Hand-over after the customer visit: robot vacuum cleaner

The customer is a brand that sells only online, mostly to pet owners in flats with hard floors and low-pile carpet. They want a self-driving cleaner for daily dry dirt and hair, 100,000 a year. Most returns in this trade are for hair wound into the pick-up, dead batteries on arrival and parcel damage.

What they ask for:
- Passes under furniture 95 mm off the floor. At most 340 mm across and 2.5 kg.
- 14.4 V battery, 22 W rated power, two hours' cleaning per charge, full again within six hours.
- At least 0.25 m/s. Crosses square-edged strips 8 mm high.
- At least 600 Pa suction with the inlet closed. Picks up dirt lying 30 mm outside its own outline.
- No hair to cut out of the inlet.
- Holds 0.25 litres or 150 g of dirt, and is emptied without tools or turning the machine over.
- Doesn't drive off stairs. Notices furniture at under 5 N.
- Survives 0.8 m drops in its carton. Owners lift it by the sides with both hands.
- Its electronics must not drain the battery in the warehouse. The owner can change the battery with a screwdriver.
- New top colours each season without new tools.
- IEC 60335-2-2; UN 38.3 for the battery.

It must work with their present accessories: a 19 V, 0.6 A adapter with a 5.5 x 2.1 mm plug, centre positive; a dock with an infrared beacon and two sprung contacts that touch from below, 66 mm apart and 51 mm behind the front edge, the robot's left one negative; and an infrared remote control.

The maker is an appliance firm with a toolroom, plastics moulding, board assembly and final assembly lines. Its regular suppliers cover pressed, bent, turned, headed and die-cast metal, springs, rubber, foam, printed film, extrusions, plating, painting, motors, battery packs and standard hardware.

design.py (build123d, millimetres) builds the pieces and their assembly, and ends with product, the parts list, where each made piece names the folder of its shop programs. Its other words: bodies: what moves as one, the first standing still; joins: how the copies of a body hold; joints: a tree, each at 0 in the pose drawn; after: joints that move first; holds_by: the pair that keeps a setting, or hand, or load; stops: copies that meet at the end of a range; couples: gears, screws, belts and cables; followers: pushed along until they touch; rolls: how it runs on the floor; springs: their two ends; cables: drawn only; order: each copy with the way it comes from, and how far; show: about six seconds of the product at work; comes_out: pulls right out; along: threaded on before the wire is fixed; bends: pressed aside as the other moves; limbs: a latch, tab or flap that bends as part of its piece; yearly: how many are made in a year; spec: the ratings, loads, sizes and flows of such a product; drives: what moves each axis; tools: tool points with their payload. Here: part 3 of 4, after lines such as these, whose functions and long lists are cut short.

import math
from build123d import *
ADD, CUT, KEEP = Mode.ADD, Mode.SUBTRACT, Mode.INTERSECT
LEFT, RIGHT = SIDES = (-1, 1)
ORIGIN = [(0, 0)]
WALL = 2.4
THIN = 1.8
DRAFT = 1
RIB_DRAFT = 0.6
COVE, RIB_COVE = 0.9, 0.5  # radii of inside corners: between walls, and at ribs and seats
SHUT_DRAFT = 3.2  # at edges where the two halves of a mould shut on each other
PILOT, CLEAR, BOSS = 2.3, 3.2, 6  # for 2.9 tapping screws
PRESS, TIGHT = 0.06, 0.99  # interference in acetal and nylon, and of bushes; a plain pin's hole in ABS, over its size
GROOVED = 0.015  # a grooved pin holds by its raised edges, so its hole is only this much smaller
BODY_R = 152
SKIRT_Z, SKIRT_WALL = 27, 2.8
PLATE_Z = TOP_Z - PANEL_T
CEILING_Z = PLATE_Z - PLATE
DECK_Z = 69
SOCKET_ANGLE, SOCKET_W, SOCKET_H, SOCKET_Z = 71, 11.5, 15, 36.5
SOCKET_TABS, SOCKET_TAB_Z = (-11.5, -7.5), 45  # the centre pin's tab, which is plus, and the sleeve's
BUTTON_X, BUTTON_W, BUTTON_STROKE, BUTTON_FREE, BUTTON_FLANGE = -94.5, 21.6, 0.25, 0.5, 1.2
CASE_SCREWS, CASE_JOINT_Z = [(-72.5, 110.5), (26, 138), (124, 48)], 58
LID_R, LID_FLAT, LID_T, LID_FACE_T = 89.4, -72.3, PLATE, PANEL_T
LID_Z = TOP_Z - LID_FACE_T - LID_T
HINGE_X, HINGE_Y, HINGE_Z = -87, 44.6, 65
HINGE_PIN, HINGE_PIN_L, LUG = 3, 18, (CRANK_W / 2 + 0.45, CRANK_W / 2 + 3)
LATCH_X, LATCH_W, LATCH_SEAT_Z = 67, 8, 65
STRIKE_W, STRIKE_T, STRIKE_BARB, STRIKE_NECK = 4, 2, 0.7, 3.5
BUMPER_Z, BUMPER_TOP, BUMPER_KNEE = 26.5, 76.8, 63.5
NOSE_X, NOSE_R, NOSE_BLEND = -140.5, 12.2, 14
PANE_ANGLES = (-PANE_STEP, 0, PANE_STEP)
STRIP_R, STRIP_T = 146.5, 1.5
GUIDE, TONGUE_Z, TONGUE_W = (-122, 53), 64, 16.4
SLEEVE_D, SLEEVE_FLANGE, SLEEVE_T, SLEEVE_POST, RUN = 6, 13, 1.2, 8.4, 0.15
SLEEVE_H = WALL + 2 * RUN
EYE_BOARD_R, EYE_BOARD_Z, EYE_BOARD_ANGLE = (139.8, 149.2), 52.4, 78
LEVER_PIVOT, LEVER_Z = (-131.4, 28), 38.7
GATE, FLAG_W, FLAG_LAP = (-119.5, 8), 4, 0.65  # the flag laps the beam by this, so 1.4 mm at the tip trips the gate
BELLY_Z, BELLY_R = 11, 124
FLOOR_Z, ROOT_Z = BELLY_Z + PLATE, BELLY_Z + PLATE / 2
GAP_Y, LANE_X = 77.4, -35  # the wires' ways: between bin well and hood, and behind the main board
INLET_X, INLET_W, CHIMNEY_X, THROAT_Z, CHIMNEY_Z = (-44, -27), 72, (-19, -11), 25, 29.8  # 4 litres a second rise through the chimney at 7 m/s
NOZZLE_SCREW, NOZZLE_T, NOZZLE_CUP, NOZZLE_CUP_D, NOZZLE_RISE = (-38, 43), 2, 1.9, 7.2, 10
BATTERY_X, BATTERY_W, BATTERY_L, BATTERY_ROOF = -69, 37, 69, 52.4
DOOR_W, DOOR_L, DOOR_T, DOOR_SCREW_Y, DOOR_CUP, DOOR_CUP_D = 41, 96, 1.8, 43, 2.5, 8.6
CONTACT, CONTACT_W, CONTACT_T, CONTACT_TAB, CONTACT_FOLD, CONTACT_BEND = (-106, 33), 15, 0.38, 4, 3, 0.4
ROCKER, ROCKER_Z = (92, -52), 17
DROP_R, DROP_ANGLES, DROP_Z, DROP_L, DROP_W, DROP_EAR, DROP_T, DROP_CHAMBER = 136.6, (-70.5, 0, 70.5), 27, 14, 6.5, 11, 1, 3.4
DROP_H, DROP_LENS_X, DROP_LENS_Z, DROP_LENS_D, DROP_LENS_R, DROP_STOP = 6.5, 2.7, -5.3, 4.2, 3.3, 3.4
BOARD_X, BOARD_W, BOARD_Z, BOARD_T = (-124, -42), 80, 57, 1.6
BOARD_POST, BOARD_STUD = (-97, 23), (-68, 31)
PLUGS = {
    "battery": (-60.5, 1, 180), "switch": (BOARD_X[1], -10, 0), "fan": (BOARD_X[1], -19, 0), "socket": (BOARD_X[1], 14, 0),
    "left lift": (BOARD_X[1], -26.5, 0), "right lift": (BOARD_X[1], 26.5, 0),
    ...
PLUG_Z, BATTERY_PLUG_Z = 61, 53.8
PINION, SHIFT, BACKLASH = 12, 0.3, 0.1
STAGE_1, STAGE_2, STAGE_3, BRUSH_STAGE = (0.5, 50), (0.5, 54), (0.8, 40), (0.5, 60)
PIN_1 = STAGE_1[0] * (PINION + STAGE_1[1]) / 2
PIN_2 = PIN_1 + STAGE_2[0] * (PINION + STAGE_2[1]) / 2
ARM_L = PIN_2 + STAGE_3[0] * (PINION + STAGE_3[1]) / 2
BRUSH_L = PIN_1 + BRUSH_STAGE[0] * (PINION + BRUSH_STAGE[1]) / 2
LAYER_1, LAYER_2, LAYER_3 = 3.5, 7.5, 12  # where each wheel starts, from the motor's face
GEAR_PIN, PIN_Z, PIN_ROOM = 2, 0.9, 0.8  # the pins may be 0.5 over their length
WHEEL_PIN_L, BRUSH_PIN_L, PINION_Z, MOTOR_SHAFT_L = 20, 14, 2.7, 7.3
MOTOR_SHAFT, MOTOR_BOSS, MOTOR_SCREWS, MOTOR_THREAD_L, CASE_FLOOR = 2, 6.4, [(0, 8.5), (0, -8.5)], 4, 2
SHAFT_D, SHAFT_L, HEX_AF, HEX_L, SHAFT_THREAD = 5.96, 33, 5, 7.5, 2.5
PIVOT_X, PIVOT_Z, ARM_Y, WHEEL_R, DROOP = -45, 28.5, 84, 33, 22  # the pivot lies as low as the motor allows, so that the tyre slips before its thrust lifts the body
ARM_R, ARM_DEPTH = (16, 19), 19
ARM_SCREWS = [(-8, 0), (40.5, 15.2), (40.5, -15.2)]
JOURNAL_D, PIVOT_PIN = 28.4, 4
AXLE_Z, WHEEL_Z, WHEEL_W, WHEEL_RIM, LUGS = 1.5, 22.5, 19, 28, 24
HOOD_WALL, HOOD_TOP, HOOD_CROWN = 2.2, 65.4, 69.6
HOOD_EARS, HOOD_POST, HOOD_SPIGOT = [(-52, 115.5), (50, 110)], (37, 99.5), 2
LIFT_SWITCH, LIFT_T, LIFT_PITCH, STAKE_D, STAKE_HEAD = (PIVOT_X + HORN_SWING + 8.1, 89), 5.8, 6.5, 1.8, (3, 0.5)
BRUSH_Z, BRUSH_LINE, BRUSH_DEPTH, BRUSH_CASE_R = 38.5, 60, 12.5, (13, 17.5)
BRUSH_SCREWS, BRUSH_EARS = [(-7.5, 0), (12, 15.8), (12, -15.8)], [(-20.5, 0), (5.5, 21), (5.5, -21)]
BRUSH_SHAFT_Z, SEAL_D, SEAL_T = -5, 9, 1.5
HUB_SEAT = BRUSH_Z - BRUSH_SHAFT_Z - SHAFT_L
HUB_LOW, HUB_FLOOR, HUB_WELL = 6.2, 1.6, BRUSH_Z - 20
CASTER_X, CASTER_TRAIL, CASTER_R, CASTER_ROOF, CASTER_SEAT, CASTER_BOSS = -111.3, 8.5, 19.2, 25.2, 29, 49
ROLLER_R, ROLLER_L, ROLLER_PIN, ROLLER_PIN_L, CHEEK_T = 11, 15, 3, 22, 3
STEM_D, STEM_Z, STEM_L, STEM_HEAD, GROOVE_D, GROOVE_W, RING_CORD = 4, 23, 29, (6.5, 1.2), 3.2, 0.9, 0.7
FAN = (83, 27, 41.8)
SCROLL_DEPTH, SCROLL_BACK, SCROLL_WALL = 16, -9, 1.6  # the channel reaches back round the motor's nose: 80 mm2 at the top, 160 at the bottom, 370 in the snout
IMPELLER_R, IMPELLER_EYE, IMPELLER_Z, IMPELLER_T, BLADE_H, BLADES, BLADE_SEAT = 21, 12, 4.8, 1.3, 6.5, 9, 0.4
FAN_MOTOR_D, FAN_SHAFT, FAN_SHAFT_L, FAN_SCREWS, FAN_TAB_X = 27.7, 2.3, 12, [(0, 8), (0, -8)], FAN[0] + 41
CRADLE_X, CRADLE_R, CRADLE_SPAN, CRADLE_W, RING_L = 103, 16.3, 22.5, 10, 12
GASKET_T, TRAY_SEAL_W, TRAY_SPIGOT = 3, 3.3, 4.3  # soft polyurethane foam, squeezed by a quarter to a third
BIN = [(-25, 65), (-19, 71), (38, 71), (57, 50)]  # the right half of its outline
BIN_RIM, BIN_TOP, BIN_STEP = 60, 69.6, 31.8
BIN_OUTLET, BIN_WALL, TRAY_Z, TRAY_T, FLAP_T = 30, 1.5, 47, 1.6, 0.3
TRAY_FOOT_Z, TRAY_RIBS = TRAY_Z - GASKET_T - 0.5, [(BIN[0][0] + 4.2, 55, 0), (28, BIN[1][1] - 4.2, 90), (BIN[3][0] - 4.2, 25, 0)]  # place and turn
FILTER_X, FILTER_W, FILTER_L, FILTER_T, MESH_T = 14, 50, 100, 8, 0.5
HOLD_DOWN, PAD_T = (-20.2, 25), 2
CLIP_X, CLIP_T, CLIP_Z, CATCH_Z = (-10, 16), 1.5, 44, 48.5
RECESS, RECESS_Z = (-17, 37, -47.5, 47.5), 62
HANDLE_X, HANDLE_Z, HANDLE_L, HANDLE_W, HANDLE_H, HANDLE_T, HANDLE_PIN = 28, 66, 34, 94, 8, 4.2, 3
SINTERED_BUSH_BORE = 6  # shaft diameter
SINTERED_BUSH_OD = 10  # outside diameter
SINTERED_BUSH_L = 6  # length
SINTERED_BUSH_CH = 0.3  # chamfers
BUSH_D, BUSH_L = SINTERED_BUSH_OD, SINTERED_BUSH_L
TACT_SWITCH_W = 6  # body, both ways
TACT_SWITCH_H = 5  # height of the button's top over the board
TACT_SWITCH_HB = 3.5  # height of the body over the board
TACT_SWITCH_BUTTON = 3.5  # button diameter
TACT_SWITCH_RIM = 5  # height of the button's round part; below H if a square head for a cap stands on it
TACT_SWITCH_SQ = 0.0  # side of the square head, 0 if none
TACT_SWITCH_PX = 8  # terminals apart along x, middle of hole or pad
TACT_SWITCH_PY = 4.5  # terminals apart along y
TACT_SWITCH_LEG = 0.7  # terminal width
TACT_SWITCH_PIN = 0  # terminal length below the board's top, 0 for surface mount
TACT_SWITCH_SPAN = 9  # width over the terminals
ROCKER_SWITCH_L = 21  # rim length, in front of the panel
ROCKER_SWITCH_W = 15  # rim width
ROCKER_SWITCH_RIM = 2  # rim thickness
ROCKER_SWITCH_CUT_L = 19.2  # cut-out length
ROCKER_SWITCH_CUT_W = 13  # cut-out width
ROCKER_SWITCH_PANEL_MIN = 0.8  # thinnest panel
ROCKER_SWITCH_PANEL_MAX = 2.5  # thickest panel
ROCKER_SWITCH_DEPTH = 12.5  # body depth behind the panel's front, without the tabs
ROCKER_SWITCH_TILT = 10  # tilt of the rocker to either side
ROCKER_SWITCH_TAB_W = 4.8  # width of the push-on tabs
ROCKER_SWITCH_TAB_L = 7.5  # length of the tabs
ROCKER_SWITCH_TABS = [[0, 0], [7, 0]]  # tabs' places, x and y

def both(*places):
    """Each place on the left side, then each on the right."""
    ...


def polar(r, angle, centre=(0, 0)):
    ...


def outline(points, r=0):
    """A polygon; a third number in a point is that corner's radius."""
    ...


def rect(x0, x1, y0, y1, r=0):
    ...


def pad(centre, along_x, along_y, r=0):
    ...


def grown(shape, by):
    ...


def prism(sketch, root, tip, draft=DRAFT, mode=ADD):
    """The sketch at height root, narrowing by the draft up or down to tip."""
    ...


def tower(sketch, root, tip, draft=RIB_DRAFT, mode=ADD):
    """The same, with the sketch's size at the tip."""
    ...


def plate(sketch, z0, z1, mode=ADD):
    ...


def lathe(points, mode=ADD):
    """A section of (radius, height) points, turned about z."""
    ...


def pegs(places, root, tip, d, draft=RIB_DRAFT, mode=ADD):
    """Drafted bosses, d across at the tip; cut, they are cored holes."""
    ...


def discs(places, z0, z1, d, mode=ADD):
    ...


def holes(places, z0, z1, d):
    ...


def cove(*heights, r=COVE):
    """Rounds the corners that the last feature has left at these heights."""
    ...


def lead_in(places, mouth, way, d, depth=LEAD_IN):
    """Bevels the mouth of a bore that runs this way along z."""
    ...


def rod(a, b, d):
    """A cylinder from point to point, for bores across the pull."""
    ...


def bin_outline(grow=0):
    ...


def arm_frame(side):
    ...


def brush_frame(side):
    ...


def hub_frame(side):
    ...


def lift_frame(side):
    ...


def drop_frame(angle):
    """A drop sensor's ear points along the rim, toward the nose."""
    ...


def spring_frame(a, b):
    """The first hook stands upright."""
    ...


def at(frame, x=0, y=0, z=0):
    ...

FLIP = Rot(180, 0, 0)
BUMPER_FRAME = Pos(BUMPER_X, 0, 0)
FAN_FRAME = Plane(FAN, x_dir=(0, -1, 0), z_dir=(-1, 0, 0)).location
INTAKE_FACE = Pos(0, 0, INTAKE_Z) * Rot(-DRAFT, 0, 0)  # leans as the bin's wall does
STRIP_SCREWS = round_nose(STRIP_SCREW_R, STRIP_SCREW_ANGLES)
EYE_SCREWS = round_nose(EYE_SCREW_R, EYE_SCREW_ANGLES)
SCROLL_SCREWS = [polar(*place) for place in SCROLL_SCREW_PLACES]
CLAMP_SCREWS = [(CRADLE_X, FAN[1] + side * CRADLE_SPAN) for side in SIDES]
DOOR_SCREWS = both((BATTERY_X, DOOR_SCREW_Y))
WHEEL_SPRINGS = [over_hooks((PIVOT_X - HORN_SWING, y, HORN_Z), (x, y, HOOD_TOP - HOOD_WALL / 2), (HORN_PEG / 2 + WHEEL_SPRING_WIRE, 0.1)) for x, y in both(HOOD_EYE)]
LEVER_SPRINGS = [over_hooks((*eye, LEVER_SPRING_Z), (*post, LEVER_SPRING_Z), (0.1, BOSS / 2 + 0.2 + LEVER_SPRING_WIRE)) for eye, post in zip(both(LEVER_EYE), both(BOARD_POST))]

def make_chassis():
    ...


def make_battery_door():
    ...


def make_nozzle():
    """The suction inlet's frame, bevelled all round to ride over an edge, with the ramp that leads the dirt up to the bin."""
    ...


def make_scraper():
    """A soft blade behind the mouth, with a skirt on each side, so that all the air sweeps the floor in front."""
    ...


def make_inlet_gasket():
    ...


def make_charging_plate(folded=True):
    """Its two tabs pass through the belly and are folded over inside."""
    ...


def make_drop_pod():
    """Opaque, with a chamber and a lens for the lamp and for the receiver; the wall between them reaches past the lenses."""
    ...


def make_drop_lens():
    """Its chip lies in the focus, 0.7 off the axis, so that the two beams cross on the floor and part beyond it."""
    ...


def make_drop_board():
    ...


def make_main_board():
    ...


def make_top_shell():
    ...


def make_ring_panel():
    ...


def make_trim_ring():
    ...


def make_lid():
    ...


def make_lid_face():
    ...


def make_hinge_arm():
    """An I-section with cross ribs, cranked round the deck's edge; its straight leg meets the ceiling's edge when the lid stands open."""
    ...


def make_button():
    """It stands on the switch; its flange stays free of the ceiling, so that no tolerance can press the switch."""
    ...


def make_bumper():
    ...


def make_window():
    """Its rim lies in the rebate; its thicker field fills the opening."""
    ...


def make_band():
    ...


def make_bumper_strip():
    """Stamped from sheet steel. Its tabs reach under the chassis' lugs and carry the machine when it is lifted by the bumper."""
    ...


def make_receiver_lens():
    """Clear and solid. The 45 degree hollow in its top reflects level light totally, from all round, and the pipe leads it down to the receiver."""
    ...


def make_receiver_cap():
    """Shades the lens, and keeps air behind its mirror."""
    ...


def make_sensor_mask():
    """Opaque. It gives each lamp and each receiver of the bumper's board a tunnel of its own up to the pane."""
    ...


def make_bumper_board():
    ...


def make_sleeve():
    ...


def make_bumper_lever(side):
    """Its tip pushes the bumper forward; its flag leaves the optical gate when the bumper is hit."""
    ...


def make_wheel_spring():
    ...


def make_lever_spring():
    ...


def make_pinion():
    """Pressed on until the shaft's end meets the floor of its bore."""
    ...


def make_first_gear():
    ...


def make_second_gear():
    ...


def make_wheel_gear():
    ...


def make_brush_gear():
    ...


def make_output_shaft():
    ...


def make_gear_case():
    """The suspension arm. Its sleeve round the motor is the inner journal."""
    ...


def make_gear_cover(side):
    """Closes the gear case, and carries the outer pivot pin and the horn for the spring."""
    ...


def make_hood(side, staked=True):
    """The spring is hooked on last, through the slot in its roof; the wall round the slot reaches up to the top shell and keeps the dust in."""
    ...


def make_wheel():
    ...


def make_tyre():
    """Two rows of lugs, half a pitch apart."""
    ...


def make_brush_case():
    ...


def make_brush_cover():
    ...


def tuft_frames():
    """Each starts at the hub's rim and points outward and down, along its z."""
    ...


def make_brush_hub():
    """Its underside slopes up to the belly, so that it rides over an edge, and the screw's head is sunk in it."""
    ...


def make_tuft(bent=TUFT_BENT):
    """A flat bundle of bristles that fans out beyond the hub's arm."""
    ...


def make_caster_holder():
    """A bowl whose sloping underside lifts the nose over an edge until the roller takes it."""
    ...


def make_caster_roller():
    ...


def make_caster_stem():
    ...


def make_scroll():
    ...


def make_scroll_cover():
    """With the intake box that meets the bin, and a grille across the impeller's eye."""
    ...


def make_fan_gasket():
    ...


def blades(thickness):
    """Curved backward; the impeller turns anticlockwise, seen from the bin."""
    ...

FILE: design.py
def make_impeller():
    """Pressed on until the shaft's end meets the floor of its bore."""
    bore = FAN_SHAFT_L - IMPELLER_Z
    with BuildPart() as impeller:
        discs(ORIGIN, 0, IMPELLER_T, 2 * IMPELLER_R)
        pegs(ORIGIN, IMPELLER_T, bore + 1.2, 4.7, 8)
        prism(blades(IMPELLER_T), IMPELLER_T, IMPELLER_T + BLADE_H + BLADE_SEAT)
        holes(ORIGIN, 0, bore, FAN_SHAFT - PRESS)
        lead_in(ORIGIN, 0, 1, FAN_SHAFT - PRESS, 0.3)
    return impeller.part


def make_shroud():
    with BuildPart() as shroud:
        lathe([(IMPELLER_EYE, 0), (IMPELLER_R, 0), (IMPELLER_R, 1.2), (IMPELLER_EYE + 1.2, 1.2), (IMPELLER_EYE + 1.2, 2.8), (IMPELLER_EYE, 2.8)])
        plate(blades(IMPELLER_T - 0.1), 0, BLADE_SEAT, CUT)  # grooves that locate the blades for the weld
    return shroud.part


def make_motor_ring():
    with BuildPart() as ring:
        discs(ORIGIN, 0, RING_L, 2 * CRADLE_R + 0.6)
        holes(ORIGIN, 0, RING_L, FAN_MOTOR_D - 0.3)
    return ring.part


def clamp_bore():
    return rod((-CRADLE_W, 0, 0), (CRADLE_W, 0, 0), 2 * CRADLE_R)


def clamp_flanks():
    """The strap narrows toward its crown, so that the mould's halves shut on leaning faces."""
    with BuildPart() as flanks:
        prism(pad((0, 0), CRADLE_W, 60), 0, 20, SHUT_DRAFT)
    return flanks.part


def make_fan_clamp():
    with BuildPart() as clamp:
        add(rod((-CRADLE_W, 0, 0), (CRADLE_W, 0, 0), 2 * CRADLE_R + 4.4))
        prism(pad((0, 0), CRADLE_W, 2 * CRADLE_SPAN + 8, 3), 0, WALL)
        add(clamp_flanks(), mode=KEEP)
        add(clamp_bore(), mode=CUT)
        holes(both((0, CRADLE_SPAN)), 0, WALL, CLEAR)
    return clamp.part


# ---------------------------------------------------------------- bin

def bin_step(grow):
    """The step in the bin's floor that stands over the suction duct."""
    with BuildPart() as step:
        tower(rect(-32, CHIMNEY_X[1] + 4.2 + grow, -INLET_W / 2 - 4.4 - grow, INLET_W / 2 + 4.4 + grow, 1 + grow), BELLY_Z, BIN_STEP + grow, DRAFT)
        cove(BIN_STEP + grow, r=COVE + grow / 2)
    return step.part


def bin_outlet():
    with BuildPart() as outlet:
        prism(pad((BIN[3][0], FAN[1]), 7, BIN_OUTLET), BIN_RIM, TRAY_Z + TRAY_T, SHUT_DRAFT)
    return outlet.part


def make_bin():
    with BuildPart() as room:
        prism(bin_outline(-BIN_WALL), BIN_RIM, FLOOR_Z + 2)
        add(bin_step(THIN), mode=CUT)
        fillet(room.edges(Select.NEW) + room.edges().group_by(Axis.Z)[0], COVE)
        prism(bin_outline(0.45 - BIN_WALL), BIN_RIM, BIN_RIM - 2, 15)  # leads the tray's seal in
        for x, y, turn in TRAY_RIBS:  # the filter tray stands on these
            for side in SIDES:
                tower(Pos(x, side * y) * Rot(0, 0, turn) * pad((0, 0), 5.6, 1.3), FLOOR_Z + 1, TRAY_FOOT_Z, mode=CUT)
                fillet(room.edges(Select.NEW), RIB_COVE)
    with BuildPart() as box:
        prism(bin_outline(), BIN_RIM, FLOOR_Z)
        chamfer(box.edges().group_by(Axis.Z)[0], 1.5)  # leads it past the fan's gasket
        add([bin_step(0), room.part, bin_outlet()], mode=CUT)
        plate(rect(*CHIMNEY_X, 1 - INLET_W / 2, INLET_W / 2 - 1, 1), BIN_STEP, BIN_STEP + THIN, CUT)
        for side in SIDES:  # catches for the cover's clips
            prism(pad((sum(CLIP_X) / 2, side * BIN[1][1]), CLIP_X[1] - CLIP_X[0] - 8.4, 1.8), BIN_RIM, CATCH_Z, RIB_DRAFT)
    return box.part


def handle_pin_bore(side):
    return rod((HANDLE_X, side * (RECESS[3] - 0.3), HANDLE_Z), (HANDLE_X, side * 100, HANDLE_Z), HANDLE_PIN - GROOVED)


def clip_face(side):
    """The inner face of a clip, as (y, z) from its root down: the long leg, the bar, and the bar's lead-in."""
    face = [(-0.55, BIN_TOP - 2), (-0.55, BIN_RIM), (0.05, BIN_RIM), (0.2, CATCH_Z - 0.1), (0.2, CATCH_Z - 1), (CLIP_T - 0.5, CLIP_Z + 1)]
    return [(side * (BIN[1][1] + y), z) for y, z in face]


def make_bin_cover():
    with BuildPart() as cover:
        prism(bin_outline(), BIN_RIM, BIN_TOP)
        fillet(cover.edges().group_by(Axis.Z)[-1], 1.5)
        plate(bin_outline(-1.65), BIN_RIM - 2.5, BIN_RIM)
        prism(bin_outline(-2.8), BIN_RIM - 2.5, BIN_TOP - THIN, mode=CUT)
        cove(BIN_TOP - THIN)
        prism(grown(rect(*RECESS, 4.5), THIN), BIN_TOP - 1, RECESS_Z - THIN)
        cove(BIN_TOP - THIN)
        prism(rect(*RECESS, 4.5), BIN_TOP, RECESS_Z, mode=CUT)
        cove(RECESS_Z, r=RIB_COVE)
        prism(pad((BIN[3][0] + 1.4, 0), 6, 28), BIN_TOP, BIN_TOP - 4, mode=CUT)  # thumb notch
        for side in SIDES:
            for near, far in ((-HANDLE_T - 0.3, -2.8), (-1.3, 0.8)):  # ribs that stop the raised handle
                prism(rect(HANDLE_X + HANDLE_H / 2, RECESS[1] + 0.5, *sorted((side * (HANDLE_W / 2 + near), side * (HANDLE_W / 2 + far)))), RECESS_Z, BIN_TOP, RIB_DRAFT)
            plate(pad((FILTER_X, side * 30), FILTER_W, 1.2), TRAY_Z + TRAY_T + MESH_T + FILTER_T + 0.1, RECESS_Z - 1)  # holds the filter down
            face, back = clip_face(side), side * (BIN[1][1] + CLIP_T)
            for x in (CLIP_X[0] + 2, CLIP_X[1] - 2):  # a clip's two legs, and its bar
                extrude(Plane.YZ.offset(x) * outline([*face[:4], (back, face[3][1]), (back, BIN_RIM + 2)]), 2, both=True)
            extrude(Plane.YZ.offset(sum(CLIP_X) / 2) * outline([*face[3:], (back + side * 0.6, face[5][1]), (back + side * 0.6, face[3][1] - 1), (back, face[3][1])]), (CLIP_X[1] - CLIP_X[0]) / 2, both=True)
            add(handle_pin_bore(side), mode=CUT)
    return cover.part


def make_bin_pad():
    """Through two of these the shut lid holds the bin down on its gasket, and can still sink 1.2 mm at its latch."""
    with BuildPart() as foam:
        plate(pad((0, 0), 5, 24, 1), 0, PAD_T)
    return foam.part


def handle_bore(side):
    return rod((0, side * (HANDLE_W / 2 - HANDLE_T - 0.5), 0), (0, side * 80, 0), HANDLE_PIN + 0.25)

def make_bin_handle():
    half, eye = HANDLE_W / 2, HANDLE_H / 2
    with BuildPart() as handle:
        for tip in (-eye, eye):
            prism(outline([(eye, -half), (eye, half), (-HANDLE_L, half, 10), (-HANDLE_L, -half, 10)]), 0, tip)
        for tip in (-eye - 0.1, eye + 0.1):
            tower(outline([(10, HANDLE_T - half), (10, half - HANDLE_T), (HANDLE_T - HANDLE_L, half - HANDLE_T, 6), (HANDLE_T - HANDLE_L, HANDLE_T - half, 6)]), tip, 0, DRAFT, CUT)
        extrude(Plane.XZ * outline([(-50, -eye), (eye - 0.1, -eye, eye - 0.1), (eye - 0.1, eye, eye - 0.1), (-50, eye)]), 60, both=True, mode=KEEP)
        add([handle_bore(side) for side in SIDES], mode=CUT)
    return handle.part


def make_flap():
    """Glued along its front edge; it lies on the bin's mouth, and 50 Pa lift it."""
    with BuildPart() as flap:
        plate(rect(-3, CHIMNEY_X[1] - CHIMNEY_X[0] + 2, -INLET_W / 2 - 1, INLET_W / 2 + 1, 1), 0, FLAP_T)
    return flap.part


def make_filter_tray():
    with BuildPart() as tray:
        plate(bin_outline(-1.9), 0, TRAY_T)
        prism(bin_outline(-TRAY_SPIGOT), 0, TRAY_FOOT_Z - TRAY_Z)  # the spigot backs the seal, and stands on the bin's ribs
        tower(bin_outline(-TRAY_SPIGOT - 1.4), TRAY_FOOT_Z - TRAY_Z, 0, DRAFT, CUT)
        cove(0)
        tower(pad((BIN[3][0] - 11, -15), 1.4, 20), TRAY_T, TRAY_T + 9)  # grip
        cove(TRAY_T)
        tower(pad((FILTER_X, 0), FILTER_W + 2.8, FILTER_L + 2.8, 1.5), TRAY_T, TRAY_T + 5)
        cove(TRAY_T)
        tower(pad((FILTER_X, 0), FILTER_W + 0.1, FILTER_L + 0.1), TRAY_T + 5, TRAY_T, mode=CUT)
        with BuildSketch():
            with Locations((FILTER_X, 0)), GridLocations((FILTER_W - 4) / 2, (FILTER_L - 4) / 3, 2, 3):
                RectangleRounded((FILTER_W - 4) / 2 - 2.5, (FILTER_L - 4) / 3 - 2.5, 1.5)
        extrude(amount=TRAY_T, mode=CUT)
    return tray.part


def make_tray_seal():
    """Lies round the filter tray's spigot and is squeezed against the bin's wall, so that no dust passes the filter by."""
    with BuildPart() as seal:
        plate(bin_outline(TRAY_SEAL_W - TRAY_SPIGOT), 0, GASKET_T)
        plate(bin_outline(-TRAY_SPIGOT), 0, GASKET_T, CUT)
    return seal.part


def make_mesh():
    with BuildPart() as mesh:
        plate(pad((0, 0), FILTER_W - 0.4, FILTER_L - 0.4, 1), 0, MESH_T)
    return mesh.part


# ---------------------------------------------------------------- bought parts

def make_screw(d, length, tapping=True):
    head, high = {2.2: (4.2, 1.8), 2.5: (5, 2.1), 2.9: (5.5, 2.4)}[d]
    point = (0.1 * d, 0.8 * d) if tapping else (0.38 * d, 0.12 * d)
    with BuildPart() as screw:
        lathe([(0, -length), (point[0], -length), (d / 2, point[1] - length), (d / 2, 0), (head / 2, 0), (head / 2, high, 0.5 * high), (0, high)])
        for size in ((0.5 * head, 0.12 * head), (0.12 * head, 0.5 * head)):
            plate(pad((0, 0), *size), 0.45 * high, high, CUT)
    return screw.part


def make_pin(d, length):
    with BuildPart() as pin:
        discs(ORIGIN, 0, length, d)
        chamfer(pin.edges().filter_by(GeomType.CIRCLE), 0.1 * d)
    return pin.part


def make_grooved_pin(d, length, start, end, grooves=3):
    with BuildPart() as pin:
        add(make_pin(d, length))
        with BuildSketch(Plane.XY.offset(start)):
            with PolarLocations(d / 2, grooves):
                Rectangle(0.1 * d, 0.1 * d, rotation=45)
        extrude(amount=end - start, mode=CUT)
    return pin.part


def make_dust_seal():
    with BuildPart() as seal:
        discs(ORIGIN, 0, SEAL_T, SEAL_D)
        holes(ORIGIN, 0, SEAL_T, SHAFT_D - 0.3)
        chamfer(seal.edges().filter_by(GeomType.CIRCLE), 0.2)
    return seal.part


def make_o_ring():
    with BuildPart() as ring:
        Torus((GROOVE_D + RING_CORD) / 2, RING_CORD / 2)
    return ring.part


def make_can_motor(d, length, boss, shaft, screws, tabs=None):
    """Its face lies on z = 0, the can behind it. tabs: the terminals' distance from the axis, and their length."""
    with BuildPart() as motor:
        discs(ORIGIN, 3 - length, 0, d)
        fillet(motor.edges().group_by(Axis.Z)[-1], 0.8)
        discs(ORIGIN, -length, 3 - length, d - 1)
        discs(ORIGIN, 0, 1.6, boss)
        discs(ORIGIN, -length - 1.5, -length, boss)
        holes(ORIGIN, -length - 1.5, 1.6, shaft + 0.04)
        holes(screws, -MOTOR_THREAD_L, 0, 2.5)
        if tabs:
            for way in (-1, 1):
                plate(pad((way * tabs[0], 0), 0.4, 2.6), -length - tabs[1], -length)
    return motor.part


def make_wheel_motor():
    """A 370 can, with the encoder's board and socket on its rear cap."""
    with BuildPart() as motor:
        add(make_can_motor(24.4, 30.8, MOTOR_BOSS, MOTOR_SHAFT, MOTOR_SCREWS))
        discs(ORIGIN, -33.4, -32.2, 23)
        plate(pad((0, 11.5), 14, 8), -33.4, -32.2)
        plate(pad((0, 11.8), 13.9, 7.4), -37.5, -33.4)
        holes(ORIGIN, -34, -32, MOTOR_SHAFT + 0.04)
    return motor.part


def make_motor_shaft(d, back, front, magnet=0):
    """Its end has a straight knurl."""
    with BuildPart() as shaft:
        add(Pos(0, 0, -back) * make_grooved_pin(d, back + front, back + front / 2, back + front - 0.4, 8))
        if magnet:
            discs(ORIGIN, 0.3 - back, 2.8 - back, magnet)
    return shaft.part


def make_battery():
    """Four 18650 cells and their protection board in a sleeve."""
    with BuildPart() as battery:
        extrude(Plane.XZ * pad((0, BATTERY_W / 2), BATTERY_W, BATTERY_W, 9.2), BATTERY_L / 2, both=True)
    return battery.part


def make_filter():
    with BuildPart() as pack:
        plate(pad((0, 0), FILTER_W, FILTER_L), 0, FILTER_T)
        for face, way in ((0, 1), (FILTER_T, -1)):  # pleats
            with BuildSketch(Plane.YZ):
                for k in range(15):
                    y = 6 * k - 42 + 1.5 * way
                    add(outline([(y - 2.4, face), (y + 2.4, face), (y, face + way * (FILTER_T - 1.5))]))
            extrude(amount=FILTER_W / 2 - 3, both=True, mode=CUT)
    return pack.part


def make_latch():
    with BuildPart() as latch:
        plate(pad((0, 0), LATCH_W, LATCH_W), -11, 0)
        plate(pad((0, 0), 11, 14, 1.5), 0, 0.6)
        plate(pad((0, 0), STRIKE_W + 1.2, STRIKE_T + 2 * STRIKE_BARB + 1), LATCH_SEAT_Z - DECK_Z, 0.6, CUT)
        for way in (-1, 1):  # barbs that snap under the deck
            extrude(Plane.XZ * outline([(way * LATCH_W / 2, -5.05), (way * (LATCH_W / 2 + 0.5), -5.05), (way * LATCH_W / 2, -8)]), 1.5, both=True)
    return latch.part


def make_socket():
    """For a 5.5 x 2.1 barrel plug; the mouth faces +x."""
    axis = SOCKET_Z - SKIRT_Z
    with BuildPart() as socket:
        plate(rect(-3.4, -0.1, -SOCKET_W / 2, SOCKET_W / 2), 0, SOCKET_H)
        plate(rect(-4.9, -3.4, -7.5, 7.5), 0, SOCKET_H)
        plate(rect(-13, -4.9, -4.5, 4.5), axis - 5, axis + 5)
        for x in SOCKET_TABS:
            plate(pad((x, 0), 0.4, 2.4), axis + 5, SOCKET_TAB_Z - SKIRT_Z)
        add(rod((0, 0, axis), (-9.5, 0, axis), 6.4), mode=CUT)
        add(rod((-1.2, 0, axis), (-10, 0, axis), 2))
    return socket.part


def make_rocker_switch_housing():
    with BuildPart() as housing:
        with Locations((0, 0, ROCKER_SWITCH_RIM / 2)):
            Box(ROCKER_SWITCH_L, ROCKER_SWITCH_W, ROCKER_SWITCH_RIM)
        fillet(housing.edges().filter_by(Axis.Z), 1)
        chamfer(housing.faces().sort_by(Axis.Z)[-1].edges(), 0.5)
        with Locations((0, 0, -ROCKER_SWITCH_DEPTH / 2)):
            Box(ROCKER_SWITCH_CUT_L - 0.3, ROCKER_SWITCH_CUT_W - 0.3, ROCKER_SWITCH_DEPTH)
        with BuildSketch(Plane.XZ):  # snap wedges at both ends; their slopes take every panel thickness
            end = ROCKER_SWITCH_CUT_L / 2 - 0.2
            Polygon((end, -ROCKER_SWITCH_PANEL_MIN), (end + 0.75, -ROCKER_SWITCH_PANEL_MAX - 0.4), (end, -ROCKER_SWITCH_DEPTH * 0.65), align=None)
            mirror(about=Plane.YZ)
        extrude(amount=ROCKER_SWITCH_CUT_W * 0.22, both=True)
        with Locations((0, 0, -2.5 - ROCKER_SWITCH_L / 10)):  # well for the rocker
            Box(ROCKER_SWITCH_CUT_L - 2.3, ROCKER_SWITCH_CUT_W - 1.7, ROCKER_SWITCH_L, align=(Align.CENTER, Align.CENTER, Align.MIN), mode=Mode.SUBTRACT)
        with Locations(Location((0, 0, ROCKER_SWITCH_RIM / 2), (90, 0, 0))):
            Cylinder(0.65, ROCKER_SWITCH_CUT_W - 0.8, mode=Mode.SUBTRACT)  # the rocker's pivots snap in here
        with Locations(*[(x, y, -ROCKER_SWITCH_DEPTH - ROCKER_SWITCH_TAB_L / 2) for x, y in ROCKER_SWITCH_TABS]):
            Box(0.8, ROCKER_SWITCH_TAB_W, ROCKER_SWITCH_TAB_L)
        with Locations(*[Location((x, y, -ROCKER_SWITCH_DEPTH - ROCKER_SWITCH_TAB_L * 0.6), (0, 90, 0)) for x, y in ROCKER_SWITCH_TABS]):
            Cylinder(ROCKER_SWITCH_TAB_W / 7, 2, mode=Mode.SUBTRACT)
    return housing.part


def make_rocker_switch_rocker():
    r, slope = ROCKER_SWITCH_CUT_L / 2 - 1.3, math.tan(math.radians(ROCKER_SWITCH_TILT))
    top = ROCKER_SWITCH_RIM / 2 + 0.3  # height of the V's bottom above the pivot
    with BuildPart() as level:
        with BuildSketch(Plane.XZ):
            Circle(r)
            Polygon((0, top), (r, top + r * slope), (r, -2), (-r, -2), (-r, top + r * slope), align=None, mode=Mode.INTERSECT)
        extrude(amount=ROCKER_SWITCH_CUT_W / 2 - 1, both=True)
        with Locations(Location((0, 0, 0), (90, 0, 0))):
            Cylinder(0.6, ROCKER_SWITCH_CUT_W - 0.9)
        with BuildSketch(Plane(Location((0.55 * r, 0, top + 0.55 * r * slope), (0, -ROCKER_SWITCH_TILT, 0)))):
            Rectangle(r * 0.4, 0.6)  # I: on
        extrude(amount=-0.2, mode=Mode.SUBTRACT)
        with BuildSketch(Plane(Location((-0.55 * r, 0, top + 0.55 * r * slope), (0, ROCKER_SWITCH_TILT, 0)))):
            Circle(r * 0.2)  # O: off
            Circle(r * 0.2 - 0.5, mode=Mode.SUBTRACT)
        extrude(amount=-0.2, mode=Mode.SUBTRACT)
    with BuildPart() as rocker:
        with Locations(Location((0, 0, ROCKER_SWITCH_RIM / 2), (0, -ROCKER_SWITCH_TILT, 0))):
            add(level.part)
    return rocker.part


def make_lift_switch():
    with BuildPart() as switch:
        plate(rect(-6.4, 6.4, -1.5, 5, 0.4), 0, LIFT_T)
        for x in (-5.08, 0, 5.08):
            plate(rect(x - 0.25, x + 0.25, -5, -1.5), LIFT_T / 2 - 0.6, LIFT_T / 2 + 0.6)
        holes([(-LIFT_PITCH / 2, 0), (LIFT_PITCH / 2, 0)], 0, LIFT_T, 2)
        holes([(-5.4, 5.3)], LIFT_T / 2 - 1.7, LIFT_T / 2 + 1.7, 1.3)
    return switch.part


def make_lift_lever():
    with BuildPart() as lever:
        discs([(-5.4, 5.3)], LIFT_T / 2 - 1.6, LIFT_T / 2 + 1.6, 1.2)
        plate(Pos(-5.4, 5.3) * Rot(0, 0, 12.5) * rect(0, 10.8, -0.15, 0.15), LIFT_T / 2 - 1.6, LIFT_T / 2 + 1.6)
    return lever.part


def make_gate():
    with BuildPart() as gate:
        plate(pad((0, 0), 6, 13), -10.5, 0)
        plate(pad((0, 0), 6, 5), -10.5, -2.5, CUT)
    return gate.part


def make_tact_switch_body():
    side, pin = TACT_SWITCH_W / 2, TACT_SWITCH_PX / 2
    leg = [(side - 0.3, 1), (side - 0.3, 1.3), (side + 0.7, 1.3), (side + 0.7, 0.3), (TACT_SWITCH_SPAN / 2, 0.3), (TACT_SWITCH_SPAN / 2, 0), (side + 0.4, 0), (side + 0.4, 1)]
    if TACT_SWITCH_PIN:  # kinked, so that it holds in the board until it is soldered
        leg = [(side - 0.3, 1), (side - 0.3, 1.3), (pin + 0.15, 1.3), (pin + 0.15, 0), (TACT_SWITCH_SPAN / 2, -1), (pin + 0.15, -2), (pin + 0.1, -TACT_SWITCH_PIN),
               (pin - 0.1, -TACT_SWITCH_PIN), (pin - 0.15, -2), (TACT_SWITCH_SPAN / 2 - 0.3, -1), (pin - 0.15, 0), (pin - 0.15, 1)]
    with BuildPart() as body:
        with Locations((0, 0, (TACT_SWITCH_HB - 0.4) / 2)):
            Box(TACT_SWITCH_W, TACT_SWITCH_W, TACT_SWITCH_HB - 0.4)
        with Locations((0, 0, TACT_SWITCH_HB - 0.2)):
            Box(TACT_SWITCH_W - 0.3, TACT_SWITCH_W - 0.3, 0.4)  # the steel cover
        with Locations(*[(s * 0.38 * TACT_SWITCH_W, t * 0.38 * TACT_SWITCH_W, TACT_SWITCH_HB + 0.1) for s in (-1, 1) for t in (-1, 1)]):
            Cylinder(0.07 * TACT_SWITCH_W, 0.2)  # the pegs that rivet it on
        with Locations((0, 0, TACT_SWITCH_HB)):
            Cylinder(TACT_SWITCH_BUTTON / 2 + 0.1, 2.6, mode=Mode.SUBTRACT)
        for y in (-TACT_SWITCH_PY / 2, TACT_SWITCH_PY / 2):
            with BuildSketch(Plane.XZ.offset(y)):
                with BuildLine():
                    Polyline(*leg, close=True)
                make_face()
                mirror(about=Plane.YZ)
            extrude(amount=TACT_SWITCH_LEG / 2, both=True)
    return body.part


def make_tact_switch_button():
    with BuildPart() as button:
        with Locations((0, 0, TACT_SWITCH_HB - 0.8)):
            Cylinder(TACT_SWITCH_BUTTON / 2, TACT_SWITCH_RIM - TACT_SWITCH_HB + 0.8, align=(Align.CENTER, Align.CENTER, Align.MIN))
        chamfer(button.faces().sort_by(Axis.Z)[-1].edges(), 0.15)
        if TACT_SWITCH_SQ:
            with Locations((0, 0, (TACT_SWITCH_RIM + TACT_SWITCH_H) / 2)):
                Box(TACT_SWITCH_SQ, TACT_SWITCH_SQ, TACT_SWITCH_H - TACT_SWITCH_RIM)  # a cap presses onto it
    return button.part


def make_sintered_bush_bush():
    with BuildPart() as bush:
        Cylinder(SINTERED_BUSH_OD / 2, SINTERED_BUSH_L, align=(Align.CENTER, Align.CENTER, Align.MIN))
        Cylinder(SINTERED_BUSH_BORE / 2, 3 * SINTERED_BUSH_L, mode=Mode.SUBTRACT)
        chamfer(bush.edges().filter_by(GeomType.CIRCLE), SINTERED_BUSH_CH)
    return bush.part


# ---------------------------------------------------------------- assembly

ARMS, BRUSHES, DROPS = [arm_frame(side) for side in SIDES], [brush_frame(side) for side in SIDES], [drop_frame(angle) for angle in DROP_ANGLES]
HINGES = [(HINGE_X, side * HINGE_Y, HINGE_Z) for side in SIDES]
SLEEVES = [(*p, LEVER_Z - RUN) for p in both(LEVER_PIVOT)] + [(*p, TONGUE_Z - RUN) for p in both(GUIDE)]
ALONG_Y = Rot(-90, 0, 0)
BOARD_TOP, MESH_Z = BOARD_Z + BOARD_T, TRAY_Z + TRAY_T

if __name__ == "__main__":
    screw_m, screw_l, small_s, small_m = make_screw(2.9, 9.5), make_screw(2.9, 13), make_screw(2.2, 6.5), make_screw(2.2, 9.5)
    motor_screw, hub_screw = make_screw(2.5, 5, False), make_screw(2.5, 6, False)
    pinion, first_gear, second_gear, wheel_gear, brush_gear, shaft = make_pinion(), make_first_gear(), make_second_gear(), make_wheel_gear(), make_brush_gear(), make_output_shaft()
    bush, seal, tuft, sleeve, window = make_sintered_bush_bush(), make_dust_seal(), make_tuft(), make_sleeve(), make_window()
    contact, pod, drop_lens, drop_board = make_charging_plate(), make_drop_pod(), make_drop_lens(), make_drop_board()
    gate, hinge_arm, bin_pad = make_gate(), make_hinge_arm(), make_bin_pad()
    gear_case, wheel_motor, wheel, tyre, lift_switch, lift_lever = make_gear_case(), make_wheel_motor(), make_wheel(), make_tyre(), make_lift_switch(), make_lift_lever()
    brush_case, brush_cover, brush_hub = make_brush_case(), make_brush_cover(), make_brush_hub()
    brush_motor = make_can_motor(32, 19.5, MOTOR_BOSS, MOTOR_SHAFT, MOTOR_SCREWS, (10.5, 2.5))
    wheel_motor_shaft, brush_motor_shaft = make_motor_shaft(MOTOR_SHAFT, 37, MOTOR_SHAFT_L, 12), make_motor_shaft(MOTOR_SHAFT, 21, MOTOR_SHAFT_L)
    wheel_spring, lever_spring = make_wheel_spring(), make_lever_spring()
    gear_pin, brush_pin, pivot_pin = make_pin(GEAR_PIN, WHEEL_PIN_L), make_pin(GEAR_PIN, BRUSH_PIN_L), make_grooved_pin(PIVOT_PIN, 10, 0, 5)
    hinge_pin, handle_pin = make_grooved_pin(HINGE_PIN, HINGE_PIN_L, 6, 12), make_grooved_pin(HANDLE_PIN, 28, 0, 14)
    assembly = Compound(children=[
        Location() * make_chassis(),  # Chassis-1
        *[Pos(x, y, BELLY_Z) * contact for x, y in both(CONTACT)],  # Charging plate
        Pos(*ROCKER, ROCKER_Z) * FLIP * make_rocker_switch_housing(),  # Rocker switch-1
        Pos(*ROCKER, ROCKER_Z) * FLIP * make_rocker_switch_rocker(),  # Rocker-1
        Rot(0, 0, SOCKET_ANGLE) * Pos(BODY_R, 0, SKIRT_Z) * make_socket(),  # Charging socket-1
        *[frame * pod for frame in DROPS],  # Drop pod
        *[frame * Pos(way * DROP_LENS_X, 0, DROP_LENS_Z) * Rot(0, 0, 90 - 90 * way) * drop_lens for frame in DROPS for way in (-1, 1)],  # Drop lens
        *[frame * Pos(0, 0, 2 * DROP_T) * FLIP * drop_board for frame in DROPS],  # Drop board
        *[frame * Pos(DROP_EAR, 0, 2 * DROP_T) * small_s for frame in DROPS],  # Drop screw
        Location() * make_nozzle(),  # Nozzle-1
        Location() * make_scraper(),  # Scraper-1
        *[Pos(x, y, BELLY_Z - NOZZLE_T + NOZZLE_CUP) * FLIP * small_s for x, y in both(NOZZLE_SCREW)],  # Nozzle screw
        Pos(0, 0, CHIMNEY_Z) * make_inlet_gasket(),  # Inlet gasket-1
        Pos(BATTERY_X, 0, BELLY_Z + DOOR_T) * make_battery(),  # Battery-1
        Pos(BATTERY_X, 0, BELLY_Z) * make_battery_door(),  # Battery door-1
        *[Pos(x, y, BELLY_Z + DOOR_CUP) * FLIP * screw_m for x, y in DOOR_SCREWS],  # Door screw
        Pos(CASTER_X, 0, 0) * make_caster_holder(),  # Caster holder-1
        Pos(CASTER_X, 0, STEM_Z) * make_caster_stem(),  # Caster stem-1
        Pos(CASTER_X, 0, CASTER_BOSS + 0.2 + GROOVE_W / 2) * make_o_ring(),  # Caster ring-1
        Pos(CASTER_X + CASTER_TRAIL, 0, ROLLER_R) * ALONG_Y * make_caster_roller(),  # Caster roller-1
        Pos(CASTER_X + CASTER_TRAIL, -ROLLER_PIN_L / 2, ROLLER_R) * ALONG_Y * make_grooved_pin(ROLLER_PIN, ROLLER_PIN_L, ROLLER_PIN_L - CHEEK_T, ROLLER_PIN_L, 12),  # Roller pin-1
        *[frame * gear_case for frame in ARMS],  # Gear case
        ARMS[0] * make_gear_cover(LEFT),  # Left gear cover-1
        ARMS[1] * make_gear_cover(RIGHT),  # Right gear cover-1
        *[frame * Pos(x, y, ARM_DEPTH + WALL) * small_m for frame in ARMS for x, y in ARM_SCREWS],  # Gear case screw
        *[frame * Rot(0, 0, 90 + 90 * side) * wheel_motor for side, frame in zip(SIDES, ARMS)],  # Wheel motor
        *[frame * wheel_motor_shaft for frame in ARMS],  # Wheel motor shaft
        *[frame * Pos(x, y, CASE_FLOOR) * motor_screw for frame in ARMS + BRUSHES for x, y in MOTOR_SCREWS],  # Motor screw
        *[frame * Pos(0, 0, PINION_Z) * pinion for frame in ARMS + BRUSHES],  # Pinion
        *[frame * Pos(PIN_1, 0, LAYER_1) * first_gear for frame in ARMS + BRUSHES],  # First gear
        *[frame * Pos(PIN_2, 0, LAYER_2) * second_gear for frame in ARMS],  # Second gear
        *[frame * Pos(ARM_L, 0, LAYER_3) * wheel_gear for frame in ARMS],  # Wheel gear
        *[frame * Pos(x, 0, PIN_Z) * gear_pin for frame in ARMS for x in (PIN_1, PIN_2)],  # Gear pin
        *[frame * Pos(0, 0, 18) * pivot_pin for frame in ARMS],  # Pivot pin
        *[frame * Pos(ARM_L, 0, z) * bush for frame in ARMS for z in (1, ARM_DEPTH)],  # Bush
        *[frame * Pos(ARM_L, 0, AXLE_Z) * shaft for frame in ARMS],  # Output shaft
        *[frame * Pos(ARM_L, 0, WHEEL_Z) * wheel for frame in ARMS],  # Wheel
        *[frame * Pos(ARM_L, 0, WHEEL_Z) * tyre for frame in ARMS],  # Tyre
        *[frame * Pos(ARM_L, 0, AXLE_Z + SHAFT_L + 2) * hub_screw for frame in ARMS],  # Hub screw
        *[spring_frame(*ends) * wheel_spring for ends in WHEEL_SPRINGS],  # Wheel spring
        Location() * make_hood(LEFT),  # Left hood-1
        Location() * make_hood(RIGHT),  # Right hood-1
        *[Pos(x, side * y, z) * screw_m for side in SIDES for x, y, z in [(*ear, PIVOT_Z + HOOD_SPIGOT + WALL) for ear in HOOD_EARS] + [(*HOOD_POST, HOOD_TOP)]],  # Hood screw
        *[lift_frame(side) * lift_switch for side in SIDES],  # Lift switch
        *[lift_frame(side) * lift_lever for side in SIDES],  # Lift lever
        *[frame * brush_case for frame in BRUSHES],  # Brush case
        *[frame * brush_cover for frame in BRUSHES],  # Brush cover
        *[frame * Pos(x, y, BRUSH_DEPTH + 2) * small_s for frame in BRUSHES for x, y in BRUSH_SCREWS],  # Brush cover screw
        *[frame * Pos(x, y, 0) * FLIP * screw_m for frame in BRUSHES for x, y in BRUSH_EARS],  # Brush case screw
        *[frame * brush_motor for frame in BRUSHES],  # Brush motor
        *[frame * brush_motor_shaft for frame in BRUSHES],  # Brush motor shaft
        *[frame * Pos(PIN_1, 0, PIN_Z) * brush_pin for frame in BRUSHES],  # Brush pin
        *[frame * Pos(BRUSH_L, 0, LAYER_2) * brush_gear for frame in BRUSHES],  # Brush gear
        *[frame * Pos(BRUSH_L, 0, z) * bush for frame in BRUSHES for z in (BRUSH_SHAFT_Z - 0.5, BRUSH_DEPTH)],  # Bush
        *[frame * Pos(BRUSH_L, 0, BRUSH_DEPTH + BUSH_L) * seal for frame in BRUSHES],  # Dust seal
        *[hub_frame(side) * Pos(0, 0, HUB_SEAT + SHAFT_L) * FLIP * shaft for side in SIDES],  # Output shaft
        *[hub_frame(side) * brush_hub for side in SIDES],  # Brush hub
        *[hub_frame(side) * frame * tuft for side in SIDES for frame in tuft_frames()],  # Tuft
        *[hub_frame(side) * Pos(0, 0, HUB_SEAT - HUB_FLOOR) * FLIP * hub_screw for side in SIDES],  # Hub screw
        FAN_FRAME * make_scroll(),  # Scroll-1
        FAN_FRAME * make_scroll_cover(),  # Scroll cover-1
        *[FAN_FRAME * Pos(x, y, SCROLL_DEPTH + 2) * small_s for x, y in SCROLL_SCREWS],  # Scroll screw
        FAN_FRAME * make_can_motor(FAN_MOTOR_D, 37.8, 10, FAN_SHAFT, FAN_SCREWS, (9, 5)),  # Fan motor-1
        FAN_FRAME * make_motor_shaft(FAN_SHAFT, 39.3, FAN_SHAFT_L),  # Fan motor shaft-1
        *[FAN_FRAME * Pos(x, y, CASE_FLOOR) * motor_screw for x, y in FAN_SCREWS],  # Motor screw
        FAN_FRAME * Pos(0, 0, IMPELLER_Z) * make_impeller(),  # Impeller-1
        FAN_FRAME * Pos(0, 0, IMPELLER_Z + IMPELLER_T + BLADE_H) * make_shroud(),  # Shroud-1
        FAN_FRAME * INTAKE_FACE * make_fan_gasket(),  # Fan gasket-1
        FAN_FRAME * Pos(0, 0, FAN[0] - CRADLE_X - RING_L / 2) * make_motor_ring(),  # Motor ring-1
        Pos(CRADLE_X, *FAN[1:]) * make_fan_clamp(),  # Fan clamp-1
        *[Pos(x, y, FAN[2] + WALL) * screw_m for x, y in CLAMP_SCREWS],  # Clamp screw
        Pos(0, 0, BOARD_Z) * make_main_board(),  # Main board-1
        *[Pos(x, y, BOARD_TOP) * small_s for x, y in both(BOARD_POST, BOARD_STUD)],  # Board screw
        *[Pos(x, y, BOARD_Z) * gate for x, y in both(GATE)],  # Optical gate
        Pos(BUTTON_X, 0, BOARD_TOP) * make_tact_switch_body(),  # Tact switch-1
        Pos(BUTTON_X, 0, BOARD_TOP) * make_tact_switch_button(),  # Tact plunger-1
        Pos(BUTTON_X, 0, CEILING_Z) * make_button(),  # Button-1
        Pos(LEVER_PIVOT[0], -LEVER_PIVOT[1], LEVER_Z) * make_bumper_lever(LEFT),  # Left lever-1
        Pos(*LEVER_PIVOT, LEVER_Z) * make_bumper_lever(RIGHT),  # Right lever-1
        *[spring_frame(*ends) * lever_spring for ends in LEVER_SPRINGS],  # Lever spring
        *[Pos(*place) * sleeve for place in SLEEVES],  # Sleeve
        *[Pos(*place) * Pos(0, 0, SLEEVE_H + SLEEVE_T) * screw_l for place in SLEEVES],  # Sleeve screw
        BUMPER_FRAME * make_bumper(),  # Bumper-1
        *[BUMPER_FRAME * Rot(0, 0, angle) * window for angle in PANE_ANGLES],  # Window
        BUMPER_FRAME * make_band(),  # Band-1
        BUMPER_FRAME * make_bumper_strip(),  # Bumper strip-1
        *[BUMPER_FRAME * Pos(x, y, BUMPER_Z - STRIP_T) * FLIP * small_s for x, y in STRIP_SCREWS],  # Strip screw
        BUMPER_FRAME * Pos(NOSE_X, 0, BUMPER_TOP) * make_receiver_lens(),  # Receiver lens-1
        BUMPER_FRAME * Pos(NOSE_X, 0, BUMPER_TOP) * make_receiver_cap(),  # Receiver cap-1
        BUMPER_FRAME * Pos(0, 0, EYE_BOARD_Z) * make_bumper_board(),  # Bumper board-1
        BUMPER_FRAME * Pos(0, 0, EYE_BOARD_Z + BOARD_T) * make_sensor_mask(),  # Sensor mask-1
        *[BUMPER_FRAME * Pos(x, y, EYE_BOARD_Z) * FLIP * small_m for x, y in EYE_SCREWS],  # Bumper board screw
        Location() * make_top_shell(),  # Top shell-1
        *[Pos(x, y, CASE_JOINT_Z - WALL) * FLIP * screw_l for x, y in both(*CASE_SCREWS)],  # Case screw
        Pos(0, 0, PLATE_Z) * make_ring_panel(),  # Ring panel-1
        Pos(0, 0, PLATE_Z) * make_trim_ring(),  # Trim ring-1
        Pos(LATCH_X, 0, DECK_Z) * make_latch(),  # Push latch-1
        Pos(0, 0, LID_Z) * make_lid(),  # Lid-1

        Pos(0, 0, LID_Z + LID_T) * make_lid_face(),  # Lid face-1
        *[Pos(*place) * Rot(90, 0, 0) * hinge_arm for place in HINGES],  # Hinge arm
        *[Pos(*place) * ALONG_Y * Pos(0, 0, -HINGE_PIN_L / 2) * hinge_pin for place in HINGES],  # Hinge pin
        Location() * make_bin(),  # Bin-1
        Pos(CHIMNEY_X[0], 0, BIN_STEP + THIN) * make_flap(),  # Flap-1
        Pos(0, 0, TRAY_Z) * make_filter_tray(),  # Filter tray-1
        Pos(0, 0, TRAY_Z - GASKET_T) * make_tray_seal(),  # Tray seal-1
        Pos(FILTER_X, 0, MESH_Z) * make_mesh(),  # Mesh-1
        Pos(FILTER_X, 0, MESH_Z + MESH_T) * make_filter(),  # Filter-1
        Location() * make_bin_cover(),  # Bin cover-1
        *[Pos(x, y, BIN_TOP) * bin_pad for x, y in both(HOLD_DOWN)],  # Bin pad
        Pos(HANDLE_X, 0, HANDLE_Z) * make_bin_handle(),  # Bin handle-1
        *[Pos(HANDLE_X, side * (BIN[1][1] - 0.2), HANDLE_Z) * Rot(side * 90, 0, 0) * handle_pin for side in SIDES],  # Handle pin
    ])


# ---------------------------------------------------------------- product

WHITE, BLACK, GREY, ROSE, NATURAL, SMOKE = "#f4f4f4 plastic", "#17171a plastic", "#77787c plastic", "#dcb2a6 plastic", "#ece8dc plastic", "#38393c plastic"
ACETAL = "acetal (POM)"
NAMES = {LEFT: "left", RIGHT: "right"}
UP, DOWN, FRONT, REAR = [0, 0, 1], [0, 0, -1], [-1, 0, 0], [1, 0, 0]


def made(material, finish, *names, **more):
    return {name: {"folder": name.lower().replace(" ", "_"), "material": material, "finish": finish, **more} for name in names}


def standard(kind, *names):
    return {name: {"bought": kind} for name in names}


def unit(kind, material, finish, grams, **more):
    return {"bought": kind, "material": material, "finish": finish, "grams": grams, **more}


def tapped(places, z0, z1):
    return [{"male": False, "d": 2.5, "pitch": 0.45, "from": [x, y, z0], "to": [x, y, z1]} for x, y in places]


def motor(name, kind, grams, shaft_grams, screws):
    return {name: unit(kind, "steel", "zinc steel", grams, threads=tapped(screws, 0, -MOTOR_THREAD_L)), f"{name} shaft": unit(kind, "steel", "steel", shaft_grams)}


def run(name, count, first=1):
    return [f"{name}-{k}" for k in range(first, first + count)]


def put(copies, way=None, travel=40, **more):
    return {"put": [copies] if isinstance(copies, str) else copies, **({"from": way, "travel": travel} if way else {}), **more}


def group(name, *steps):
    return {"group": name, "steps": list(steps)}


def hinge(name, on, place, axis, **more):
    return {"name": name, "type": "hinge", "on": on, "moves": name, "at": list(place), "axis": axis, **more}


def mesh(follower, driver, stage, pinion, wheel):
    return {"follows": follower, "drive": driver, "ratio": -stage[1] / PINION, "between": [pinion, wheel]}


def wheel_module(side):
    """Bodies, joints and assembly of one suspension arm with its drive and hood."""
    n, s, frame, out, inward = (side + 3) // 2, NAMES[side], arm_frame(side), [0, side, 0], [0, -side, 0]
    case, cover, hood, can, rotor = f"Gear case-{n}", f"{s.title()} gear cover-1", f"{s.title()} hood-1", f"Wheel motor-{n}", f"Wheel motor shaft-{n}"
    pinion, first, second, gear, shaft, wheel, tyre = (f"{name}-{n}" for name in ("Pinion", "First gear", "Second gear", "Wheel gear", "Output shaft", "Wheel", "Tyre"))
    pins, bushes, motor_screws, screws = run("Gear pin", 2, 2 * n - 1), run("Bush", 2, 2 * n - 1), run("Motor screw", 2, 2 * n - 1), run("Gear case screw", 3, 3 * n - 2)
    pivot, switch, lever, spring, hub_screw = (f"{name}-{n}" for name in ("Pivot pin", "Lift switch", "Lift lever", "Wheel spring", "Hub screw"))
    arm, axis = f"{s} suspension", [0, -1, 0]
    return {
        "bodies": {arm: [case, cover, can, pivot, *pins, *bushes, *motor_screws, *screws], f"{s} wheel": [gear, shaft, wheel, tyre, hub_screw],
                   f"{s} second gear": [second], f"{s} first gear": [first], f"{s} wheel motor": [rotor, pinion], f"{s} lift lever": [lever]},
        # Gear pins and bushes are also shut in between case, cover and gears; pivot pin, pinion and gear hold by grooves or a knurl
        "joins": [[pins[0], case, "press"], [pins[1], case, "press"], [bushes[0], case, "press"], [bushes[1], cover, "press"], [pivot, cover, "press"],
                  [pinion, rotor, "press"], [gear, shaft, "press"], [tyre, wheel, "overmould"], [hood, switch, "stake"]],
        "joints": [hinge(arm, "frame", at(frame), [0, 1, 0], range=[0, DROOP], lifted=True, holds_by="load"),
                   hinge(f"{s} wheel", arm, at(frame, ARM_L), axis), hinge(f"{s} second gear", arm, at(frame, PIN_2), axis),
                   hinge(f"{s} first gear", arm, at(frame, PIN_1), axis), hinge(f"{s} wheel motor", arm, at(frame), axis),
                   hinge(f"{s} lift lever", "frame", at(lift_frame(side), -5.4, 5.3, LIFT_T / 2), [0, 0, -side], range=[0, 10.5])],
        "stops": [{"joint": arm, "at": angle, "between": [cover, hood]} for angle in (0, DROOP)],
        "couples": [mesh(f"{s} second gear", f"{s} wheel", STAGE_3, second, gear), mesh(f"{s} first gear", f"{s} second gear", STAGE_2, first, second),
                    mesh(f"{s} wheel motor", f"{s} first gear", STAGE_1, pinion, first)],
        "followers": [{"joint": f"{s} lift lever", "between": [lever, cover], "toward": -1}],
        "springs": [{"copy": spring, "from": [arm, list(WHEEL_SPRINGS[n - 1][0])], "to": ["frame", list(WHEEL_SPRINGS[n - 1][1])]}],
        "drives": [{"joint": f"{s} wheel", "by": [can, rotor], "rated": 0.11, "peak": 0.5, "speed": 510}],
        "order": [group(f"{s} axle", put(shaft), put(gear, out)),
                  group(f"{s} cover", put(cover), put(bushes[1], inward), put(pivot, out)),
                  group(f"{s} tyre", put(wheel), put(tyre, out)),
                  group(f"{s} arm", put(case), put([*pins, bushes[0]], out), put([can, rotor], inward), put(motor_screws, out), put(pinion, out), put(first, out), put(second, out),
                        put(f"@{s} axle", out), put(f"@{s} cover", out), put(screws, out), put(f"@{s} tyre", out), put(hub_screw, out)),
                  put(f"@{s} arm", UP, 70),
                  group(f"{s} hood", put(hood), put([switch, lever], DOWN)), put(f"@{s} hood", UP, 60), put(run("Hood screw", 3, 3 * n - 2), UP, 60),
                  put(spring, in_place="threaded")]}


def brush_module(side):
    """The same for one side brush. The two turn against each other, and sweep toward the inlet."""
    n, s, frame = (side + 3) // 2, NAMES[side], brush_frame(side)
    case, cover, can, rotor, gear, pin, seal, hub = (f"{name}-{n}" for name in ("Brush case", "Brush cover", "Brush motor", "Brush motor shaft", "Brush gear", "Brush pin", "Dust seal", "Brush hub"))
    pinion, first, shaft, hub_screw = (f"{name}-{n + 2}" for name in ("Pinion", "First gear", "Output shaft", "Hub screw"))
    bushes, motor_screws, tufts, axis = run("Bush", 2, 2 * n + 3), run("Motor screw", 2, 2 * n + 3), run("Tuft", 3, 3 * n - 2), [0, 0, side]
    return {
        "bodies": {f"{s} brush": [gear, shaft, hub, hub_screw, *tufts], f"{s} brush gear": [first], f"{s} brush motor": [rotor, pinion]},
        "joins": [[pin, case, "press"], [bushes[0], case, "press"], [bushes[1], cover, "press"], [seal, cover, "press"], [pinion, rotor, "press"], [gear, shaft, "press"],
                  *[[hub, tuft, "overmould"] for tuft in tufts]],
        "joints": [hinge(f"{s} brush", "frame", at(frame, BRUSH_L), axis), hinge(f"{s} brush gear", "frame", at(frame, PIN_1), axis), hinge(f"{s} brush motor", "frame", at(frame), axis)],
        "couples": [mesh(f"{s} brush gear", f"{s} brush", BRUSH_STAGE, first, gear), mesh(f"{s} brush motor", f"{s} brush gear", STAGE_1, pinion, first)],
        "drives": [{"joint": f"{s} brush", "by": [can, rotor], "rated": 0.02, "peak": 0.09, "speed": 1140}],
        "order": [group(f"{s} brush shaft", put(shaft), put(gear, DOWN)),
                  group(f"{s} brush cover", put(cover), put(seal, UP), put(bushes[1], UP)),
                  group(f"{s} brush drive", put(case), put([pin, bushes[0]], DOWN), put([can, rotor], UP), put(motor_screws, DOWN), put(pinion, DOWN), put(first, DOWN),
                        put(f"@{s} brush shaft", DOWN), put(f"@{s} brush cover", DOWN), put(run("Brush cover screw", 3, 3 * n - 2), DOWN)),
                  put(f"@{s} brush drive", UP, 70), put(run("Brush case screw", 3, 3 * n - 2), UP, 50),
                  group(f"{s} side brush", put(tufts), put(hub, UP)), put(f"@{s} side brush", DOWN), put(hub_screw, DOWN)]}


def gathered(word):
    return [entry for module in MODULES for entry in module.get(word, [])]


MODULES = [brush_module(side) for side in SIDES] + [wheel_module(side) for side in SIDES]
LEVERS = {side: f"{NAMES[side].title()} lever-1" for side in SIDES}
CORES = RED, BLUE, DARK, *_ = [f"{colour} plastic" for colour in ("red", "blue", "black", "yellow", "green", "white", "orange")]


def wire(d, finish, corners, body="frame", carried=0):
    """Runs along these corners, each of them rounded; the first points move with the body."""
    points = [Vector(corner) for corner in corners]
    ways = [(b - a).normalized() for a, b in zip(points, points[1:])]
    through = [(points[0], ways[0])]
    for corner, before, after in zip(points[1:], ways, ways[1:]):
        back = 3.4 * d * math.tan(math.radians(before.get_angle(after) / 2))
        through += [(corner - before * back, before), (corner + after * back, after)]
    through.append((points[-1], ways[-1]))
    return {"d": d, "finish": finish, "through": [[body if k < carried else "frame", [round(v, 2) for v in p], [round(v, 3) for v in way]] for k, (p, way) in enumerate(through)]}


def into(plug, beside=0, run_in=7):
    """The last two corners of a wire: ahead of its plug, and in it. beside: along the board's edge."""
    x, y, facing = PLUGS[plug]
    pin = (x + beside, y) if facing % 180 else (x, y + beside)
    return [(*polar(run_in, facing, pin), PLUG_Z), (*polar(-3, facing, pin), PLUG_Z)]


def from_the_tail(plug, beside, z):
    """Forward past the bin's well at height z, and up to a plug on the board's rear edge."""
    y = PLUGS[plug][1] + beside
    side = 1 if y > 0 else -1
    return [(-23, side * GAP_Y, z), (LANE_X, side * 64, z), (LANE_X, y + side * (PLUG_Z - z), z), *into(plug, beside)]
